**Background**

We rent out assembly and test fixtures to factories. Each fixture pushes, clamps or ejects workpieces with short air-driven strokes, in places where length along the stroke is scarce. Units are bolted into one fixture after another, run by people who did not build it, and come back to our workshop between hires. We need a double-acting, foot-mounted pneumatic compact cylinder with a male rod end. We will take 5,000 a year.

**Goals**

- Stroke 50 mm.
- At 5 bar, after friction, at least 220 N pushing and 150 N pulling.
- Payload 15 kg, in any attitude, on the fixture's own guide.
- Top speed 500 mm/s. If payload and top speed cannot be had together, state the permitted speed for each load.
- Seals can be changed in our workshop with ordinary hand tools.

**Constraints**

- Supply: filtered air at 0.5 to 10 bar, switched and throttled by the fixture. Proof pressure 15 bar.
- Air connections: two M5 threads, both facing up, because neighbouring units stand close on either side.
- Mounting: four M6 bolts into a flat plate, 52 mm apart across the stroke and 57.5 mm apart along it, tightened from above. The rod's axis lies 26 mm above the plate.
- Rod end: M10 x 1.25 male thread, with a lock nut.
- Room with the rod in, without air fittings: 125 mm long including the rod thread, 75 mm wide, 52 mm high.
- Mass at most 500 g, since some units ride on moving slides.
- Indoors, dry, 0 to 50 °C.

## Design

**What the force and the moving load ask for**

At 5 bar a 20 mm bore gives 314 mm² x 0.5 MPa = 157 N, which is too little. A 25 mm bore gives 491 x 0.5 = 245 N, and 25 N may go to friction before the push falls under 220 N. A 12 mm rod leaves 378 mm² in front, so the pull is 189 N. A 15 kg load weighs 147 N, so it can be lifted in either direction once air reaches the whole piston.

The end stops set the harder case. At 500 mm/s, 15 kg and 0.1 kg of rod carry 0.5 x 15.1 x 0.5² = 1.9 J. Rubber bumpers would absorb more than bare metal, but they take length, wear, and make the end position soft. I choose metal stops and allow them 0.09 J. With an estimated stiffness of 50 kN/mm, the blow is √(2 x 90 x 50,000) = 3,000 N. Full thrust at 10 bar adds 491 N, so everything between piston and floor must stand about 3.5 kN.

**Keeping 50 mm of stroke in a short body**

A tube between two covers, held by tie rods, is the usual alternative. Each cover needs about 12 mm to hold an M5 port, so the body would be 50.3 + 7.2 + 24 = 81.5 mm long. That still fits the room, but it adds a cover, a gasket and four rods that can work loose.

I bore a single block blind from the front. Its length is 3.3 mm for the retaining ring and the land before it, 7.5 mm of collar, 50.3 mm of travel, 7.2 mm of piston and a 6.2 mm rear wall: 74.5 mm. The extra 0.3 mm of travel ensures the full 50 mm.

The rear wall takes the return blow. For a wall of 3.4 mm I estimate 150 MPa at its 0.7 mm corner radius. Over millions of strokes hard-anodised 6061 can crack at that stress, let out the air and drop a raised load. At 6.2 mm the estimate falls to 150 x (3.4 / 6.2)² = 45 MPa.

**Feet that turn inward**

The floor holes are 52 mm apart across the stroke, wider than the 40 mm body, so bolts cannot go straight into its underside. With soles turned outward, holes 57.5 mm apart would leave 57.5 - 2 x (8.5 + 3.2) = 34.1 mm for the body, less than the stroke. The soles therefore turn inward, which sets the holes 74.5 - 2 x 8.5 = 57.5 mm apart. A 10 mm bolt head clears the body's side by 1 mm and can be reached from above.

Each foot is 3.2 mm S355MC steel, held by four M6 screws that enter the body 8.8 mm. At 10 bar the thrust lifts one foot by 491 x 26 / 57.5 = 222 N. Across the floor holes the sole has a section modulus of 52.8 x 3.2² / 6 = 90 mm³, so it sees 222 x 10.1 / 90 = 25 MPa. The same sum for a 3.5 kN blow gives 178 MPa, and it leaves out the bending of the upright. Each upright also takes half the blow at its lower screws, 10.4 mm above the middle of the sole. Lift and push together make 1,583 x 10.1 + 1,750 x 10.4 = 34,200 Nmm, which the clamped sole and the clamped upright share about evenly. Across the lower screws the upright has 84 mm³, so it sees 17,100 / 84 = 204 MPa. Plain DC01 yields at roughly 200 and could bend for good; S355MC yields at 355 and still takes the 2 mm bend. A tongue bent up between two notches stiffens the sole. Its tip stays 0.4 mm below the body.

**A body that is mostly an extrusion**

Yearly, 5,000 bodies use more than 370 m of profile, enough for a die of our own. The section is 40 mm square, with solid corners that take the M6 threads and 4 mm channels on three sides. The channels and the two top grooves save 243 mm² x 74.5 mm x 2.7 g/cm³ = 49 g. Along the channels the bore wall is 3.5 mm thick, and 3.2 mm at the undercuts; at proof pressure it carries 1.5 x 25.6 / (2 x 3.2) = 6.0 MPa.

On top, a 10 mm strip stays at full height. A groove right across would leave only 4.5 mm of metal over the bore, too little for a port drilled 6.3 mm deep.

The material is 6061-T6. The bore is honed and hard anodised to 25 H9, so the piston and its seal run on a hard face.

**Air at the very ends**

Each port reaches the bore through a 1.8 mm drilling. Choked air leaves at about 200 m/s, so the limit is roughly 200 x 2.54 x 0.7 / 491 = 0.7 m/s, above the 500 mm/s asked.

Both drillings lie outside the piston seal's travel. The seal passes the front one only when the piston is put in or taken out, and an undercut there sinks its sharp edge. Reliefs round the stop faces let air in behind a seated piston. Until air creeps between the metal faces, it acts only on the ring from 18 to 25 mm, 236 mm². At 0.5 bar that is 12 N against an estimated 10 N of friction, a thin margin. At 5 bar it is 118 N, too little to start a 15 kg load upward. Slots across the stop faces, to let air in at once, aren't in the model yet; they must be sized and added before release.

**Guiding the rod in 10 mm**

The collar is turned from 6061-T6 and hard anodised, and the greased rod runs directly in it. A pressed-in bush would be a kinder bearing, but it is one more piece in a short collar. The collar's nose reaches forward through the retaining ring, which adds 2.8 mm of guide without lengthening the body.

The guide is still short. With the rod out, 6 N across the tip presses on the collar's mouth with about 6 x 99.5 / 15.9 = 38 N. I take 6 N as the limit, so the load needs its own guide and a floating coupling.

A bought DIN 472 ring holds the collar. Its groove has about 50 mm² of shoulder, so the blow gives 3,491 / 50 = 70 MPa. Rolling the body's edge over the collar would save the ring but prevent seal changes.

**Rod and piston as one piece**

A nut behind the piston would add length and could loosen under repeated blows. Instead, the 6061-T6 piston is pressed against the rod's shoulder on a 7.03 mm spigot. The spigot's hollow end is then flared into a countersink. The press fit seals the joint and the flare takes the pull. The hollow section has 26 mm², so the blow gives 133 MPa; the thread relief at 8.4 mm diameter sees 63 MPa. Both are under the yield of 304 stainless steel, about 210 MPa.

The rod is turned and ground to 11.96 mm. It can spin freely, so it has 10 mm spanner flats that stay outside the front foot when the rod is in.

**Bought parts and hoses**

The retaining ring, nitrile seals, low-head screws, thin nut, thread cap and labels are bought. There are no cables. Two hoses come from the fixture's valve, each through a meter-out speed controller. The ports have 3.8 mm of full thread, so fittings may enter 3.5 mm at most.

**Assembly and seal changes**

The piston is pressed and riveted on, its seal is stretched into the groove, and the rod goes into the greased bore. The collar follows with its two seals, then the ring. The cylinder can be tested at this point, before the feet are levelled on a plate and screwed on. The nut, cap and labels come last.

For new seals, remove the nut, the front foot's four screws and the ring, then draw out the rod with the collar. That takes spanners, a 4 mm key and circlip pliers.

**Check against the brief**

- Stroke: met, 50.3 mm.
- Force at 5 bar: met by calculation, 235 N out and 179 N in after an estimated 10 N of friction. Friction is to be tested; if it is over the 25 N that the push allows, the seals must change.
- Payload and speed: not met together. Speed alone is met by calculation, 0.7 m/s against 0.5; lifting 15 kg off a stop is open until the slots are drawn; the speed is to be tested with the fixture's throttles. The limits are 500 mm/s at 0.6 kg, 292 at 2 kg, 187 at 5 kg and 109 at 15 kg. Above these, the fixture needs outside stops with shock absorbers.
- Room: met with the shipping cap off, 114.2 mm long over the rear screw heads, 66 mm wide, 46.1 mm high over the label.
- Mass: met by volume. Body 167 g, feet 143, screws 38, rod group 96 and the rest 9 make about 453 g.
- Mounting, ports and rod thread: met, with 10 mm floor bolt heads. A 12 mm washer under them clears the bend by 0.5 mm. With the nut run home, 10.5 mm of thread is free.
- Seal changes with hand tools: met.
- Starting at 0.5 bar, 15 bar proof, and 0 to 50 °C: to be tested.
- Volume: the processes suit 5,000 a year.

The weak spots come from saving length, and they stay open. The rear wall bends under the return blow; I estimate 45 MPa at its 0.7 mm corner radius and more at the drilling's edge. That peak must be worked out before release, and the wall thickened if it is too high; fatigue must be tested as well. The feet, the ring's groove and the rod's hollow end need the same blow test, repeated as in service. The unhardened rod runs without a bush or a separate wiper, so wear life is open until an endurance run, and grit must be kept away, which the buyer has yet to confirm.

design.py (build123d, millimetres) builds the pieces and their assembly, and ends with product, the parts list, where each made piece names the folder of its shop programs. Its other words: bodies: what moves as one, the first standing still; joins: how the copies of a body hold; joints: a tree, each at 0 in the pose drawn; flexible: thin and springy; stops: copies that meet at the end of a range; order: each copy with the way it comes from, and how far; show: about six seconds of the product at work; stands: false if it is held, hung or bolted down; mounted: what a wall, door or bench holds; set: formed after fitting; yearly: how many are made in a year; spec: the ratings, loads, sizes and flows of such a product; drives: what moves each axis; tools: tool points with their payload.

FILE: design.py
"""X runs along the bore from the body's front face to its rear; the rod is drawn fully in and extends toward -X."""
from math import cos, pi, radians, sqrt, tan

from build123d import *


BORE = 25
STROKE = 50
TRAVEL = STROKE + 0.3  # from stop to stop: the stroke is sold as 50 +1/0
AXIS_HEIGHT = 26
WORKING_BAR = 5
MOST_BAR = 10
PROOF_BAR = 15
EDGE = 0.3  # chamfer on turned edges
LEAD_ANGLE = 30  # cones that a seal slides over
LEAD = 1 / tan(radians(LEAD_ANGLE))  # their length for each mm of radius
HARD_COAT = 0.025  # hard anodising of body and collar; half grows outward, so a diameter changes by as much

# Duty: this type has no bumpers, so the energy at its metal stops limits load and speed together
PAYLOAD_KG = 15  # on a guide of its own; its weight is 60% of the working thrust
TOP_SPEED = 500
MOVING_KG = 0.1  # rod, piston and nut
STOP_JOULES = 0.09
STOP_STIFFNESS = 50000  # N/mm through rod, piston, collar, ring and feet: an estimate

# Body: extruded section
BODY_SIDE = 40
BODY_DIAGONAL = 52
BODY_LENGTH = STROKE + 24.5  # leaves a rear wall of 6.2 behind the bore
CHANNEL_MOUTH = 22  # flanks at 45 degrees
CHANNEL_DEPTH = 4
TOP_GROOVE_DEPTH = 3
PORT_STRIP = 10
PROFILE_R = 0.5

# Body: corner threads M6 x 1
SCREW_SQUARE = 28
CORNERS = [(y * SCREW_SQUARE / 2, z * SCREW_SQUARE / 2) for y, z in ((-1, 1), (1, 1), (1, -1), (-1, -1))]
SCREW_D = 6
SCREW_PITCH = 1
SCREW_THREAD = 10  # full thread, of which a screw takes 8.8
SCREW_TAP_DEPTH = SCREW_THREAD + 3 * SCREW_PITCH  # with the lead of a form C tap
SCREW_DRILL_DEPTH = SCREW_TAP_DEPTH + 2 * SCREW_PITCH
DRILL_POINT = 140

# Body: ports M5 x 0.8, for fittings that seal with a gasket on the strip
PORT_D = 5
PORT_PITCH = 0.8
PORT_XS = (11, BODY_LENGTH - 7.5)
PORT_THREAD = 3.8  # full thread, of which a fitting takes 3.5 at most
PORT_TAP_DEPTH = PORT_THREAD + 1.5 * PORT_PITCH  # with the lead of a form E tap
PORT_DRILL_DEPTH = 6.3
ORIFICE_D = 1.8  # chokes at about 700 mm/s
ORIFICE_XS = (PORT_XS[0], PORT_XS[1] + 0.3)  # both lie beyond the piston seal's travel

# Body: the bore is honed to Ra 0.15, and is 25 H9 and Ra 0.4 once coated
UNDERCUT_D = BORE + 0.6
FRONT_UNDERCUT = ORIFICE_D + 0.2  # sinks the front drilling's edge, which the piston seal passes on its way in
REAR_UNDERCUT = 1.3  # the hone runs out here, behind the piston's rear land

# Retaining ring DIN 472 26 x 1.2 and its groove
SEAT_D = 26
RING_X = 2.1
RING_T = 1.2
RING_GROOVE_D = 27.2
RING_GROOVE_W = 1.3
RING_BACK = 2.8
RING_TIP = 1.4
RING_LUG = 4.3
RING_LUG_ANGLE = 24  # leaves the lugs room to close until the ring passes the seat
RING_EYE = 2

# Collar, measured from the face that bears on the ring
COLLAR_X = RING_X + RING_T
COLLAR_LENGTH = 7.5
COLLAR_FLANGE = 2.4
COLLAR_PLAY = 0.08  # on diameter, in seat and bore
COLLAR_END_PLAY = 0.25  # lets the ring spring in; air holds the collar against the ring
COLLAR_RELIEF = 0.6  # air from the front port passes here
NOSE_D = 15
NOSE_LENGTH = 2.8
NOSE_R = 0.4
GUIDE_D = 12  # H7 once coated; the greased rod runs directly in it
STOP_D = 18  # raised stop faces of collar and piston
SEAT_DEPTH = COLLAR_X + COLLAR_FLANGE + COLLAR_END_PLAY

# Body gasket, O-ring 22.5 x 1.5
GASKET_ID = 22.5
GASKET_CORD = 1.5
GASKET_GROOVE_AT = 3.9
GASKET_GROOVE_W = 2
GASKET_GROOVE_D = 22.7

# Rod seal, lip ring 12 x 16 x 2.8
ROD_SEAL_W = 2.8
ROD_SEAL_HEEL = 1.5
ROD_SEAL_LIP = 0.7
ROD_SEAL_SPREAD = 0.2  # each free lip stands so far into its face
ROD_SEAL_BACK = 0.1  # the heel clears the rod
ROD_GROOVE_AT = 1.8
ROD_GROOVE_W = 3.2
ROD_GROOVE_D = 16

# Piston, measured from its front face
PISTON_X = COLLAR_X + COLLAR_LENGTH + TRAVEL
PISTON_LENGTH = 7.2
PISTON_D = BORE - 0.07  # the greased lands bear in the hard-anodised bore before the rod can cock in its guide
PISTON_FRONT_RELIEF = 0.5
PISTON_REAR_RELIEF = 1  # the whole air gap lies in the piston, none in the bore's floor
PISTON_GROOVE_D = 18
PISTON_GROOVE_W = 2.5
PISTON_GROOVE_AT = (PISTON_FRONT_RELIEF + PISTON_LENGTH - PISTON_REAR_RELIEF - PISTON_GROOVE_W) / 2
PISTON_HOLE = 7  # H7
COUNTERSINK_D = 10
COUNTERSINK_ANGLE = 60
FLARE = 1 / tan(radians(COUNTERSINK_ANGLE / 2))  # the countersink's depth for each mm of radius

# Piston seal 25 x 18 x 2.1
PISTON_SEAL_W = 2.1
PISTON_SEAL_CROWN = 0.4
PISTON_SEAL_ROOF = 1.8
PISTON_SEAL_SQUEEZE = 0.27  # at the bore, and as much on the groove's floor

# Body: closed rear end
BORE_DEPTH = PISTON_X + PISTON_LENGTH
FLOOR_RELIEF_D = 8
FLOOR_RELIEF = 0.5
FLOOR_R = 0.7  # the rear wall takes the piston's blow through this corner

# Rod, measured from the body's front face with the rod in; thread M10 x 1.25
ROD_D = GUIDE_D - 0.04
ROD_TIP_X = -32.5  # inside the cap
ROD_SHOULDER_X = -15  # here the shoulder's cone has the thread's diameter
THREAD_D = 10
THREAD_PITCH = 1.25
THREAD_LENGTH = 15
THREAD_CHAMFER = 0.9
NECK_D = 8.4  # the thread is cut, not rolled, so it ends in a relief under its root that clears the nut
FLATS = 10
FLATS_END_X = -10.8
FLATS_TURN = 68  # about X, from facing up

# Rod: the piston is pressed onto the spigot, which seals the joint, and the hollow end is flared to keep it there
SPIGOT_D = PISTON_HOLE + 0.03  # ground within 0.003: 0.012 to 0.033 tight, which presses with 60 MPa or more all round
SPIGOT_LEAD = 1  # before flaring, a cone that leads the piston on without shaving its hole
SPIGOT_LEAD_ANGLE = 10
RIVET_SUNK = 0.2  # the flared end stays under the piston's stop face
RIVET_X = BORE_DEPTH - (COUNTERSINK_D - SPIGOT_D) / 2 * FLARE  # here the flare and its hollow begin
RIVET_HOLLOW = 4  # as drilled
RIVET_MOUTH = 7  # as flared

# Foot, measured from the upright's inner face and from the floor
FOOT_T = 3.2
FOOT_WIDTH = 66
FOOT_BEND_R = 2
FOOT_TAPER_Z = 7
FOOT_CLIP = 3.5
FOOT_CORNER_R = 1.6
FOOT_EDGE_R = 0.3  # punching and tumbling round the outer face's edge
FOOT_CENTRE_HOLE = 17
FOOT_HOLE = 6.6  # M6 clearance, ISO 273 medium
FLOOR_HOLE_X = 8.5  # sets the floor holes 57.5 apart along the stroke
FLOOR_HOLE_SPAN = 52
SOLE_LENGTH = FLOOR_HOLE_X + 5.8
TONGUE_WIDTH = 28
TONGUE_X = 8.6  # here it begins to curl
TONGUE_R = FOOT_T
TONGUE_ANGLE = 76  # its tip lies just under the body's ribs
NOTCH_W = 4.6
NOTCH_DEPTH = 5.8

# Low-head socket screw DIN 7984 M6 x 12
SCREW_LENGTH = 12
HEAD_D = 10
HEAD_H = 4
HEAD_R = 0.7
SOCKET_AF = 4
SOCKET_DEPTH = 3
SOCKET_MOUTH = 4.8

# Jam nut DIN 936 M10 x 1.25
NUT_AF = 17
NUT_T = 6
NUT_X = -16
NUT_TURN = -22
NUT_CHAMFER_ANGLE = 30
NUT_FACE_D = 16.7
NUT_CORNER_R = 0.6

# Thread cap
CAP_D = 12.8
CAP_LENGTH = 30
CAP_GRIP = 0.4  # on diameter
CAP_END_R = 5
CAP_DRIP_R = 2
CAP_DRIP = 0.5

# Labels
LABEL_T = 0.1
LABEL_R = 1.2
TEST_LABEL = (27, 8)
TEST_LABEL_X = 38
RATING_LABEL_LENGTH = 20
RATING_LABEL_X = 40
RATING_LABEL_EDGES = (11.4, 12.4)  # from the axis: on the top, on the side


def half_section(*points):
    """Half the section of a round shape on the X axis, from corners (x, diameter)."""
    with BuildSketch() as section:
        with BuildLine():
            Polyline([(x, d / 2) for x, d in points], close=True)
        make_face()
    return section.sketch


def drill_tip(d, point=DRILL_POINT):
    """The length of a drill's point."""
    return d / 2 / tan(radians(point / 2))


def tapped_hole(d, pitch, tap_depth, drill_depth, point=180):
    """The room of a blind tapped hole with a chamfered mouth, from the origin toward +X."""
    core = d - pitch
    tip = drill_depth + drill_tip(core, point)
    with BuildPart() as hole:
        revolve(half_section((0, 0), (0, d + 2 * EDGE), (EDGE, d), (tap_depth, d), (tap_depth, core), (drill_depth, core), (tip, 0)), Axis.X)
    return hole.part


def body_section():
    """The extrusion: four corner ribs, three channels, and two grooves beside the port strip."""
    half = BODY_SIDE / 2
    with BuildSketch() as section:
        Rectangle(BODY_SIDE, BODY_SIDE)
        Circle(BODY_DIAGONAL / 2, mode=Mode.INTERSECT)
        with PolarLocations(half, 3, start_angle=180, angular_range=270):
            Trapezoid(CHANNEL_MOUTH, CHANNEL_DEPTH, 45, rotation=90, align=(Align.CENTER, Align.MIN), mode=Mode.SUBTRACT)
        with Locations((0, half)):
            Trapezoid(CHANNEL_MOUTH, TOP_GROOVE_DEPTH, 45, rotation=180, align=(Align.CENTER, Align.MIN), mode=Mode.SUBTRACT)
            Rectangle(PORT_STRIP, TOP_GROOVE_DEPTH, align=(Align.CENTER, Align.MAX))
        fillet(section.vertices(), PROFILE_R)
    return section.sketch


def bore_wall(bore):
    """Corners (x, diameter) of the bore from the collar's seat to the floor, with an undercut at each drilling."""
    ramp = (UNDERCUT_D - bore) / 2 * LEAD
    near, far = ORIFICE_XS[0] - FRONT_UNDERCUT / 2, ORIFICE_XS[0] + FRONT_UNDERCUT / 2
    end = BORE_DEPTH - REAR_UNDERCUT
    return [(SEAT_DEPTH + (SEAT_D - bore) / 2 * LEAD, bore), (near - ramp, bore), (near, UNDERCUT_D), (far, UNDERCUT_D),
            (far + ramp, bore), (end, bore), (end + ramp, UNDERCUT_D), (BORE_DEPTH, UNDERCUT_D)]


def make_body():
    with BuildPart() as body:
        extrude(Plane.YZ * body_section(), BODY_LENGTH)
        # Collar seat, the cone that stops the collar and leads the seals in, and the blind bore
        revolve(half_section(
            (0, 0), (0, SEAT_D + 2 * EDGE), (EDGE * LEAD, SEAT_D), (SEAT_DEPTH, SEAT_D),
            *bore_wall(BORE), (BORE_DEPTH, FLOOR_RELIEF_D),
            (BORE_DEPTH + FLOOR_RELIEF, FLOOR_RELIEF_D), (BORE_DEPTH + FLOOR_RELIEF, 0)), Axis.X, mode=Mode.SUBTRACT)
        fillet(body.edges().filter_by(GeomType.CIRCLE).sort_by_distance((BORE_DEPTH, UNDERCUT_D / 2, 0))[0], FLOOR_R)
        with BuildSketch(Plane.YZ.offset(RING_X)):
            Circle(RING_GROOVE_D / 2)
        extrude(amount=RING_GROOVE_W, mode=Mode.SUBTRACT)
        # Corner threads at both ends
        with Locations([Location((x, y, z), (0, 0, turn)) for x, turn in ((0, 0), (BODY_LENGTH, 180)) for y, z in CORNERS]):
            add(tapped_hole(SCREW_D, SCREW_PITCH, SCREW_TAP_DEPTH, SCREW_DRILL_DEPTH, DRILL_POINT), mode=Mode.SUBTRACT)
        # Ports, and their drillings into the bore
        with Locations([Location((x, 0, BODY_SIDE / 2), (0, 90, 0)) for x in PORT_XS]):
            add(tapped_hole(PORT_D, PORT_PITCH, PORT_TAP_DEPTH, PORT_DRILL_DEPTH), mode=Mode.SUBTRACT)
        with Locations([(x, 0, BODY_SIDE / 2) for x in ORIFICE_XS]):
            Hole(ORIFICE_D / 2, BODY_SIDE / 2)
    return body.part


def make_collar():
    flange_d, spigot_d = SEAT_D - COLLAR_PLAY, BORE - COLLAR_PLAY
    rim_end = COLLAR_LENGTH - COLLAR_RELIEF
    with BuildPart() as collar:
        revolve(half_section(
            (-NOSE_LENGTH, GUIDE_D + 2 * EDGE), (-NOSE_LENGTH, NOSE_D - 2 * EDGE), (EDGE - NOSE_LENGTH, NOSE_D), (0, NOSE_D),
            (0, flange_d), (COLLAR_FLANGE, flange_d), (COLLAR_FLANGE + (flange_d - spigot_d) / 2 * LEAD, spigot_d),
            (rim_end - EDGE, spigot_d), (rim_end, spigot_d - 2 * EDGE), (rim_end, STOP_D + 2 * COLLAR_RELIEF), (COLLAR_LENGTH, STOP_D),
            (COLLAR_LENGTH, GUIDE_D + 2 * EDGE), (COLLAR_LENGTH - EDGE, GUIDE_D), (EDGE - NOSE_LENGTH, GUIDE_D)), Axis.X)
        fillet(collar.edges().filter_by(GeomType.CIRCLE).sort_by_distance((0, NOSE_D / 2, 0))[0], NOSE_R)
        with BuildSketch(Plane.YZ.offset(ROD_GROOVE_AT)):
            Circle(ROD_GROOVE_D / 2)
        extrude(amount=ROD_GROOVE_W, mode=Mode.SUBTRACT)
        with BuildSketch(Plane.YZ.offset(GASKET_GROOVE_AT)):
            Circle(SEAT_D / 2)
            Circle(GASKET_GROOVE_D / 2, mode=Mode.SUBTRACT)
        extrude(amount=GASKET_GROOVE_W, mode=Mode.SUBTRACT)
    return collar.part


def make_piston():
    rim_start, rim_end = PISTON_FRONT_RELIEF, PISTON_LENGTH - PISTON_REAR_RELIEF
    with BuildPart() as piston:
        revolve(half_section(
            (0, PISTON_HOLE + 2 * EDGE), (0, STOP_D), (rim_start, STOP_D + 2 * PISTON_FRONT_RELIEF),
            (rim_start, PISTON_D - 2 * EDGE), (rim_start + EDGE, PISTON_D), (rim_end - EDGE, PISTON_D), (rim_end, PISTON_D - 2 * EDGE),
            (rim_end, STOP_D + 2 * PISTON_REAR_RELIEF), (PISTON_LENGTH, STOP_D), (PISTON_LENGTH, COUNTERSINK_D),
            (PISTON_LENGTH - (COUNTERSINK_D - PISTON_HOLE) / 2 * FLARE, PISTON_HOLE), (EDGE, PISTON_HOLE)), Axis.X)
        with BuildSketch(Plane.YZ.offset(PISTON_GROOVE_AT)):
            Circle(BORE / 2)
            Circle(PISTON_GROOVE_D / 2, mode=Mode.SUBTRACT)
        extrude(amount=PISTON_GROOVE_W, mode=Mode.SUBTRACT)
    return piston.part


def make_rod():
    thread_end = ROD_TIP_X + THREAD_LENGTH
    neck_depth = (THREAD_D - NECK_D) / 2
    rivet_end = BORE_DEPTH - RIVET_SUNK
    with BuildPart() as rod:
        revolve(half_section(
            (ROD_TIP_X, 0), (ROD_TIP_X, THREAD_D - 2 * THREAD_CHAMFER), (ROD_TIP_X + THREAD_CHAMFER, THREAD_D),
            (thread_end, THREAD_D), (thread_end + neck_depth, NECK_D), (ROD_SHOULDER_X - neck_depth * LEAD, NECK_D),
            (ROD_SHOULDER_X + (ROD_D - THREAD_D) / 2 * LEAD, ROD_D), (PISTON_X, ROD_D), (PISTON_X, SPIGOT_D),
            (RIVET_X, SPIGOT_D), (rivet_end, COUNTERSINK_D - 2 * RIVET_SUNK / FLARE), (rivet_end, 0)), Axis.X)
        # Hollow of the flared end, down to the drill's point
        revolve(half_section((RIVET_X - drill_tip(RIVET_HOLLOW), 0), (RIVET_X, RIVET_HOLLOW), (rivet_end, RIVET_MOUTH), (rivet_end, 0)),
                Axis.X, mode=Mode.SUBTRACT)
        # Spanner flats, which run out at 45 degrees
        with BuildSketch(Plane.XZ):
            Polygon((thread_end, FLATS / 2), (FLATS_END_X, FLATS / 2), (FLATS_END_X + (GUIDE_D - FLATS) / 2, GUIDE_D / 2),
                    (thread_end, GUIDE_D / 2), align=None)
            mirror(about=Plane.XZ)
        extrude(amount=GUIDE_D / 2, both=True, mode=Mode.SUBTRACT)
    return rod.part


def sole_section(x, width):
    with BuildSketch(Plane.YZ.offset(x)) as section:
        Rectangle(width, FOOT_T, align=(Align.CENTER, Align.MIN))
    return section.sketch


def make_foot():
    heel_top, top = FOOT_BEND_R + FOOT_T, AXIS_HEIGHT + BODY_SIDE / 2
    side = [(FOOT_WIDTH / 2, heel_top), (FOOT_WIDTH / 2, FOOT_TAPER_Z), (BODY_SIDE / 2, top - FOOT_CLIP), (BODY_SIDE / 2 - FOOT_CLIP, top)]
    notch_span = TONGUE_WIDTH + NOTCH_W
    with BuildPart() as foot:
        # Upright
        with BuildSketch(Plane.YZ) as upright:
            Polygon(*side, *[(-y, z) for y, z in reversed(side)], align=None)
            fillet(upright.vertices().filter_by_position(Axis.Y, FOOT_TAPER_Z, top), FOOT_CORNER_R)
            with Locations((0, AXIS_HEIGHT)):
                Circle(FOOT_CENTRE_HOLE / 2, mode=Mode.SUBTRACT)
                with GridLocations(SCREW_SQUARE, SCREW_SQUARE, 2, 2):
                    Circle(FOOT_HOLE / 2, mode=Mode.SUBTRACT)
        extrude(amount=-FOOT_T)
        # Heel and sole
        revolve(sole_section(FOOT_BEND_R, FOOT_WIDTH), Axis((FOOT_BEND_R, 0, heel_top), (0, 1, 0)), 90)
        with BuildSketch() as sole:
            with Locations((SOLE_LENGTH, 0)):
                Rectangle(SOLE_LENGTH - FOOT_BEND_R, FOOT_WIDTH, align=(Align.MAX, Align.CENTER))
                Rectangle(SOLE_LENGTH - TONGUE_X, notch_span, align=(Align.MAX, Align.CENTER), mode=Mode.SUBTRACT)
            with Locations((FLOOR_HOLE_X, 0)), GridLocations(0, FLOOR_HOLE_SPAN, 1, 2):
                Circle(FOOT_HOLE / 2, mode=Mode.SUBTRACT)
        extrude(sole.sketch, FOOT_T)
        # Tongue, which stiffens the sole
        revolve(sole_section(TONGUE_X, notch_span), Axis((TONGUE_X, 0, TONGUE_R + FOOT_T), (0, -1, 0)), TONGUE_ANGLE)
        # Relief notches, and the corners of the two pads
        with BuildSketch() as notches:
            with Locations((SOLE_LENGTH, 0)), GridLocations(0, notch_span, 1, 2):
                SlotOverall(2 * NOTCH_DEPTH, NOTCH_W)
        extrude(notches.sketch, TONGUE_R + FOOT_T, mode=Mode.SUBTRACT)
        toes = foot.edges().filter_by(Axis.Z).group_by(Axis.X)[-1]
        fillet([edge for edge in toes if abs(edge.center().Y) > notch_span / 2], FOOT_CORNER_R)
        # Rounded edge along the outside of upright, heel, sole and tongue
        back, underside = foot.faces().sort_by(Axis.X)[0], foot.faces().sort_by(Axis.Z)[0]
        bends = [face for face in foot.faces().filter_by(GeomType.CYLINDER)
                 if abs(face.center().Y) < FOOT_T and set(face.edges()) & set(underside.edges())]
        rim = [edge for face in (back, underside, *bends) for edge in face.outer_wire().edges()]
        fillet([edge for edge in rim if rim.count(edge) == 1], FOOT_EDGE_R)
    return foot.part


def make_retaining_ring():
    outer = RING_GROOVE_D / 2
    with BuildPart() as ring:
        with BuildSketch(Plane.YZ):
            Circle(outer)
            with Locations((0, (RING_BACK - RING_TIP) / 2)):
                Circle(outer - (RING_BACK + RING_TIP) / 2, mode=Mode.SUBTRACT)
            gap = outer * tan(radians(RING_LUG_ANGLE))
            Polygon((0, 0), (2 * gap, 2 * outer), (-2 * gap, 2 * outer), align=None, mode=Mode.SUBTRACT)
            with PolarLocations(outer - RING_LUG / 2, 2, 90 - RING_LUG_ANGLE, 2 * RING_LUG_ANGLE, endpoint=True):
                Circle(RING_LUG / 2)
                Rectangle(RING_LUG / 2, RING_LUG, align=(Align.MIN, Align.CENTER))
                Circle(RING_EYE / 2, mode=Mode.SUBTRACT)
            Circle(outer, mode=Mode.INTERSECT)
        extrude(amount=RING_T)
    return ring.part


def make_body_gasket():
    with BuildPart() as gasket:
        Torus((GASKET_ID + GASKET_CORD) / 2, GASKET_CORD / 2)
    return gasket.part


def make_rod_seal():
    inner, outer = ROD_D - 2 * ROD_SEAL_SPREAD, ROD_GROOVE_D + 2 * ROD_SEAL_SPREAD
    middle, heel_d = (inner + outer) / 2, ROD_D + 2 * ROD_SEAL_BACK
    with BuildPart() as seal:
        revolve(half_section(
            (0, heel_d), (0, ROD_GROOVE_D), (ROD_SEAL_HEEL, ROD_GROOVE_D), (ROD_SEAL_W - EDGE, outer),
            (ROD_SEAL_W, outer - 2 * EDGE), (ROD_SEAL_W, outer - 2 * ROD_SEAL_LIP), (ROD_SEAL_HEEL, middle + EDGE),
            (ROD_SEAL_HEEL, middle - EDGE), (ROD_SEAL_W, inner + 2 * ROD_SEAL_LIP), (ROD_SEAL_W, inner + 2 * EDGE),
            (ROD_SEAL_W - EDGE, inner), (ROD_SEAL_HEEL, heel_d)), Axis.X)
    return seal.part


def make_piston_seal():
    inner, outer = PISTON_GROOVE_D - 2 * PISTON_SEAL_SQUEEZE, BORE + 2 * PISTON_SEAL_SQUEEZE
    side, crown, eaves = PISTON_SEAL_W / 2, PISTON_SEAL_CROWN / 2, outer - 2 * PISTON_SEAL_ROOF
    with BuildPart() as seal:
        revolve(half_section((-side, inner), (-side, eaves), (-crown, outer), (crown, outer), (side, eaves), (side, inner)), Axis.X)
    return seal.part


def make_foot_screw():
    with BuildPart() as screw:
        with BuildSketch():
            Circle(HEAD_D / 2)
        extrude(amount=HEAD_H)
        fillet(screw.edges().sort_by(Axis.Z)[-1], HEAD_R)
        chamfer(screw.edges().sort_by(Axis.Z)[0], EDGE)
        with BuildSketch():
            Circle(SCREW_D / 2)
        extrude(amount=-SCREW_LENGTH)
        chamfer(screw.edges().sort_by(Axis.Z)[0], SCREW_PITCH / 2)
        with BuildSketch(Plane.XY.offset(HEAD_H)):
            RegularPolygon(SOCKET_AF / 2, 6, major_radius=False)
        extrude(amount=-SOCKET_DEPTH, mode=Mode.SUBTRACT)
        with Locations((0, 0, HEAD_H)):
            Cone(0, SOCKET_MOUTH / 2, SOCKET_MOUTH / 2 / LEAD, align=(Align.CENTER, Align.CENTER, Align.MAX), mode=Mode.SUBTRACT)
    return screw.part


def make_jam_nut():
    corners = NUT_AF / cos(radians(30))
    drop = (corners - NUT_FACE_D) / 2 * tan(radians(NUT_CHAMFER_ANGLE))
    with BuildPart() as nut:
        revolve(half_section(
            (0, THREAD_D + 2 * EDGE), (0, NUT_FACE_D), (2 * drop, 2 * corners - NUT_FACE_D), (NUT_T - 2 * drop, 2 * corners - NUT_FACE_D),
            (NUT_T, NUT_FACE_D), (NUT_T, THREAD_D + 2 * EDGE), (NUT_T - EDGE, THREAD_D), (EDGE, THREAD_D)), Axis.X)
        with BuildSketch(Plane.YZ) as hexagon:
            RegularPolygon(corners / 2, 6)
            fillet(hexagon.vertices(), NUT_CORNER_R)
        extrude(amount=NUT_T, mode=Mode.INTERSECT)
    return nut.part


def make_thread_cap():
    wall = (CAP_D - THREAD_D + CAP_GRIP) / 2
    with BuildPart() as cap:
        with BuildSketch():
            RectangleRounded(2 * CAP_LENGTH, CAP_D, CAP_END_R)
            # The drip that dipping leaves at the tip
            with Locations((CAP_DRIP_R - CAP_DRIP - CAP_LENGTH, 0)):
                Circle(CAP_DRIP_R)
            RectangleRounded(2 * (CAP_LENGTH - wall), CAP_D - 2 * wall, CAP_END_R - wall, mode=Mode.SUBTRACT)
            Rectangle(2 * CAP_LENGTH, CAP_D, align=(Align.MAX, Align.MIN), mode=Mode.INTERSECT)
        revolve(axis=Axis.X)
    return cap.part


def make_test_label():
    with BuildPart() as label:
        with BuildSketch(Plane.XZ):
            RectangleRounded(*TEST_LABEL, LABEL_R)
        extrude(amount=LABEL_T)
    return label.part


def make_rating_label():
    """A film that lies round the upper rib on the -Y side; its origin is on the cylinder's axis."""
    top_edge, side_edge = RATING_LABEL_EDGES
    with BuildPart() as label:
        with BuildSketch(Plane.YZ):
            add(body_section())
            offset(amount=LABEL_T)
            add(body_section(), mode=Mode.SUBTRACT)
        extrude(amount=RATING_LABEL_LENGTH, both=True)
        with BuildSketch(), Locations((0, -top_edge)):
            RectangleRounded(RATING_LABEL_LENGTH, BODY_SIDE, LABEL_R, align=(Align.CENTER, Align.MAX))
        extrude(amount=BODY_SIDE, mode=Mode.INTERSECT)
        with BuildSketch(Plane.XZ), Locations((0, side_edge)):
            RectangleRounded(RATING_LABEL_LENGTH, BODY_SIDE, LABEL_R, align=(Align.CENTER, Align.MIN))
        extrude(amount=BODY_SIDE, mode=Mode.INTERSECT)
    return label.part


def thrust(bar):
    """Newtons on the full face of the piston."""
    return round(bar / 10 * pi * BORE ** 2 / 4)


def stop_speed(kg):
    """The mm/s at which a load may meet the cylinder's own stops."""
    return min(TOP_SPEED, int(1000 * sqrt(2 * STOP_JOULES / (kg + MOVING_KG))))


def stop_blow():
    """Newtons on a stop that takes its full energy."""
    return round(sqrt(2 * 1000 * STOP_JOULES * STOP_STIFFNESS))


def on_axis(x, up=0):
    return [x, 0, AXIS_HEIGHT + up]


if __name__ == "__main__":
    foot, screw = make_foot(), make_foot_screw()
    screw_places = [Location((x, y, AXIS_HEIGHT + z), (0, turn, 0))
                    for x, turn in ((-FOOT_T, -90), (BODY_LENGTH + FOOT_T, 90)) for y, z in CORNERS]
    assembly = Compound(children=[
        Location(on_axis(0)) * make_body(),  # Body-1
        Location(on_axis(COLLAR_X)) * make_collar(),  # Collar-1
        Location(on_axis(RING_X)) * make_retaining_ring(),  # Retaining ring-1
        Location(on_axis(COLLAR_X + GASKET_GROOVE_AT + GASKET_GROOVE_W / 2), (0, 90, 0)) * make_body_gasket(),  # Body gasket-1
        Location(on_axis(COLLAR_X + ROD_GROOVE_AT)) * make_rod_seal(),  # Rod seal-1
        Location(on_axis(0), (FLATS_TURN, 0, 0)) * make_rod(),  # Rod-1
        Location(on_axis(PISTON_X)) * make_piston(),  # Piston-1
        Location(on_axis(PISTON_X + PISTON_GROOVE_AT + PISTON_GROOVE_W / 2)) * make_piston_seal(),  # Piston seal-1
        Location(on_axis(NUT_X - NUT_T), (NUT_TURN, 0, 0)) * make_jam_nut(),  # Jam nut-1
        Location(on_axis(NUT_X - NUT_T)) * make_thread_cap(),  # Thread cap-1
        Location((0, 0, 0)) * foot,  # Foot-1
        Location((BODY_LENGTH, 0, 0), (0, 0, 180)) * foot,  # Foot-2
        *[place * screw for place in screw_places],  # Foot screw
        Location(on_axis(RATING_LABEL_X)) * make_rating_label(),  # Rating label-1
        Location((TEST_LABEL_X, CHANNEL_DEPTH - BODY_SIDE / 2, AXIS_HEIGHT)) * make_test_label(),  # Test label-1
    ])

FRONT, REAR = [-1, 0, 0], [1, 0, 0]

product = {
    "name": "Compact air cylinder on feet, 25 bore x 50 stroke",
    "yearly": 5000,
    "pieces": {
        "Body": {"folder": "body", "material": "aluminium 6061-T6", "finish": "hard anodised aluminium"},
        "Collar": {"folder": "collar", "material": "aluminium 6061-T6", "finish": "hard anodised aluminium"},
        "Piston": {"folder": "piston", "material": "aluminium 6061-T6", "finish": "aluminium"},
        "Rod": {"folder": "rod", "material": "stainless steel 304", "finish": "stainless steel", "set": True},
        "Foot": {"folder": "foot", "material": "steel S355MC", "finish": "nickel"},
        "Retaining ring": {"bought": "internal retaining ring (circlip) DIN 472 26x1.2", "material": "spring steel", "finish": "blackened steel", "flexible": True},
        "Body gasket": {"bought": f"ORING {GASKET_ID}x{GASKET_CORD}", "material": "rubber NBR"},
        "Rod seal": {"bought": "pneumatic U-cup rod lip seal NBR 12x16x2.8", "material": "rubber NBR", "finish": "black rubber"},
        "Piston seal": {"bought": "double-acting pneumatic piston seal NBR 25x18x2.1", "material": "rubber NBR", "finish": "black rubber"},
        "Foot screw": {"bought": "low-head socket screw DIN 7984 M6x12", "material": "steel", "finish": "nickel",
                       "threads": [{"male": True, "d": SCREW_D, "pitch": SCREW_PITCH, "from": [0, 0, 0], "to": [0, 0, -SCREW_LENGTH]}]},
        "Jam nut": {"bought": "thin nut DIN 936 M10x1.25", "material": "steel", "finish": "nickel",
                    "threads": [{"male": False, "d": THREAD_D, "pitch": THREAD_PITCH, "from": [0, 0, 0], "to": [NUT_T, 0, 0]}]},
        "Thread cap": {"bought": "dip-moulded soft vinyl thread cap for M10", "material": "soft PVC", "finish": "black plastic", "flexible": True},
        "Rating label": {"bought": "self-adhesive polyester label", "material": "PET", "finish": "#d8d8d4 plastic"},
        "Test label": {"bought": "self-adhesive polyester label 27x8", "material": "PET", "finish": "#d8d8d4 plastic"},
    },
    "bodies": {"frame": ["Body-1"], "rod": ["Rod-1", "Piston-1", "Piston seal-1", "Jam nut-1", "Thread cap-1"]},
    "joins": [
        ["Rod-1", "Piston-1", "press"],
        ["Rod-1", "Piston-1", "stake"],  # on an orbital riveter, with the rod's ground diameter in a collet
        ["Thread cap-1", "Rod-1", "press"],  # stretched over the thread for shipping, and pulled off by hand before use
        ["Rating label-1", "Body-1", "glue"],
        ["Test label-1", "Body-1", "glue"],
    ],
    # Air drives the slide; nothing keys the round piston, so the rod is free to turn.
    "joints": [{"name": "stroke", "type": "turn-slide", "on": "frame", "moves": "rod", "at": on_axis(COLLAR_X), "axis": FRONT, "range": [0, TRAVEL]}],
    "stops": [
        {"joint": "stroke.slide", "at": 0, "between": ["Piston-1", "Body-1"]},
        {"joint": "stroke.slide", "at": TRAVEL, "between": ["Piston-1", "Collar-1"]},
    ],
    # Supply: air at 0.5 to 10 bar from the host machine's 5/2 valve; the rear port extends the rod, the front port draws it in.
    # At 5 bar it pushes with 245 N and pulls with 189 N, less about 10 N of seal friction. There are no cables, boards or sensors.
    "drives": [{"joint": "stroke.slide", "by": ["Body-1", "Piston-1"], "rated": thrust(WORKING_BAR), "peak": thrust(MOST_BAR),
                "speed": TOP_SPEED, "brake": False}],
    # Full payload and top speed don't hold together: "duty" gives the speed for each load, and what keeps it.
    "tools": [{"on": "Rod-1", "at": on_axis(ROD_TIP_X), "payload_kg": PAYLOAD_KG, "speed_with_payload": stop_speed(PAYLOAD_KG)}],
    "order": [
        {"put": ["Body-1"]},
        {"group": "piston and rod", "steps": [
            {"put": ["Rod-1"]},
            {"put": ["Piston-1"], "from": REAR, "travel": 15},
            {"put": ["Piston seal-1"], "from": REAR, "travel": 15}]},
        {"put": ["@piston and rod"], "from": FRONT, "travel": 80},
        {"group": "collar", "steps": [
            {"put": ["Collar-1"]},
            {"put": ["Rod seal-1"], "from": REAR, "travel": 15},
            {"put": ["Body gasket-1"], "from": REAR, "travel": 15}]},
        {"put": ["@collar"], "from": FRONT, "travel": 50},
        {"put": ["Retaining ring-1"], "from": FRONT, "travel": 45},
        {"put": ["Foot-1"], "from": FRONT, "travel": 55},
        {"put": [f"Foot screw-{n}" for n in (1, 2, 3, 4)], "from": FRONT, "travel": 20},
        {"put": ["Foot-2"], "from": REAR, "travel": 25},
        {"put": [f"Foot screw-{n}" for n in (5, 6, 7, 8)], "from": REAR, "travel": 20},
        {"put": ["Jam nut-1"], "from": FRONT, "travel": 25},
        {"put": ["Thread cap-1"], "from": FRONT, "travel": 20},
        {"put": ["Rating label-1"], "from": [0, -1, 1], "travel": 20},
        {"put": ["Test label-1"], "from": [0, -1, 0], "travel": 20},
    ],
    "show": [
        {"move": {"stroke.slide": TRAVEL}, "seconds": 1},
        {"move": {"stroke.slide": 0}, "seconds": 1},
        {"move": {"stroke.slide": TRAVEL}, "seconds": 1},
        {"move": {"stroke.turn": 90}, "seconds": 1},
        {"move": {"stroke.turn": 0}, "seconds": 1},
        {"move": {"stroke.slide": 0}, "seconds": 1},
    ],
    "stands": False,  # in use four M6 bolts of the host machine hold the feet down
    "mounted": ["Foot-1", "Foot-2"],
    "spec": {
        "size": [None, FOOT_WIDTH, AXIS_HEIGHT + BODY_SIDE / 2],
        "grams": 453,
        "mates": [["Body-1", "M5"], ["Rod-1", "M10x1.25"], ["Foot-1", f"holes {FLOOR_HOLE_SPAN}"], ["Foot-2", f"holes {FLOOR_HOLE_SPAN}"]],
        "work": [{"drive": "stroke.slide", "by": "fluid", "out": "stroke.slide", "travel": STROKE, "newtons": 220, "rated": thrust(WORKING_BAR)}],
        "loads": [{"in": "Body-1", "bar": PROOF_BAR}, {"joint": "stroke.slide", "newtons": thrust(MOST_BAR) + stop_blow()}],
        "duty": {
            "stop_joules": STOP_JOULES,
            "limits": [{"kg": kg, "mm_s": stop_speed(kg)} for kg in (0.6, 2, 5, PAYLOAD_KG)],
            "host_must_fit": ["an M5 meter-out speed controller in each port, set and locked under the limit for the load",
                              "outside stops with shock absorbers, met before the piston's own, for a load over its limit",
                              "a guide for the load and a floating coupling, which keep side load off the rod"],
        },
        "flows": [
            {"of": "air", "bar": MOST_BAR, "in": on_axis(PORT_XS[0], BODY_SIDE / 2 - 1), "out": on_axis(PISTON_X - 1, STOP_D / 2), "bore": 1.5},
            {"of": "air", "bar": MOST_BAR, "in": on_axis(PORT_XS[1], BODY_SIDE / 2 - 1),
             "out": on_axis(BORE_DEPTH - PISTON_REAR_RELIEF / 2, 1 - BORE / 2), "bore": 0.8},  # the ring-shaped gap behind the seated piston
        ],
    },
}
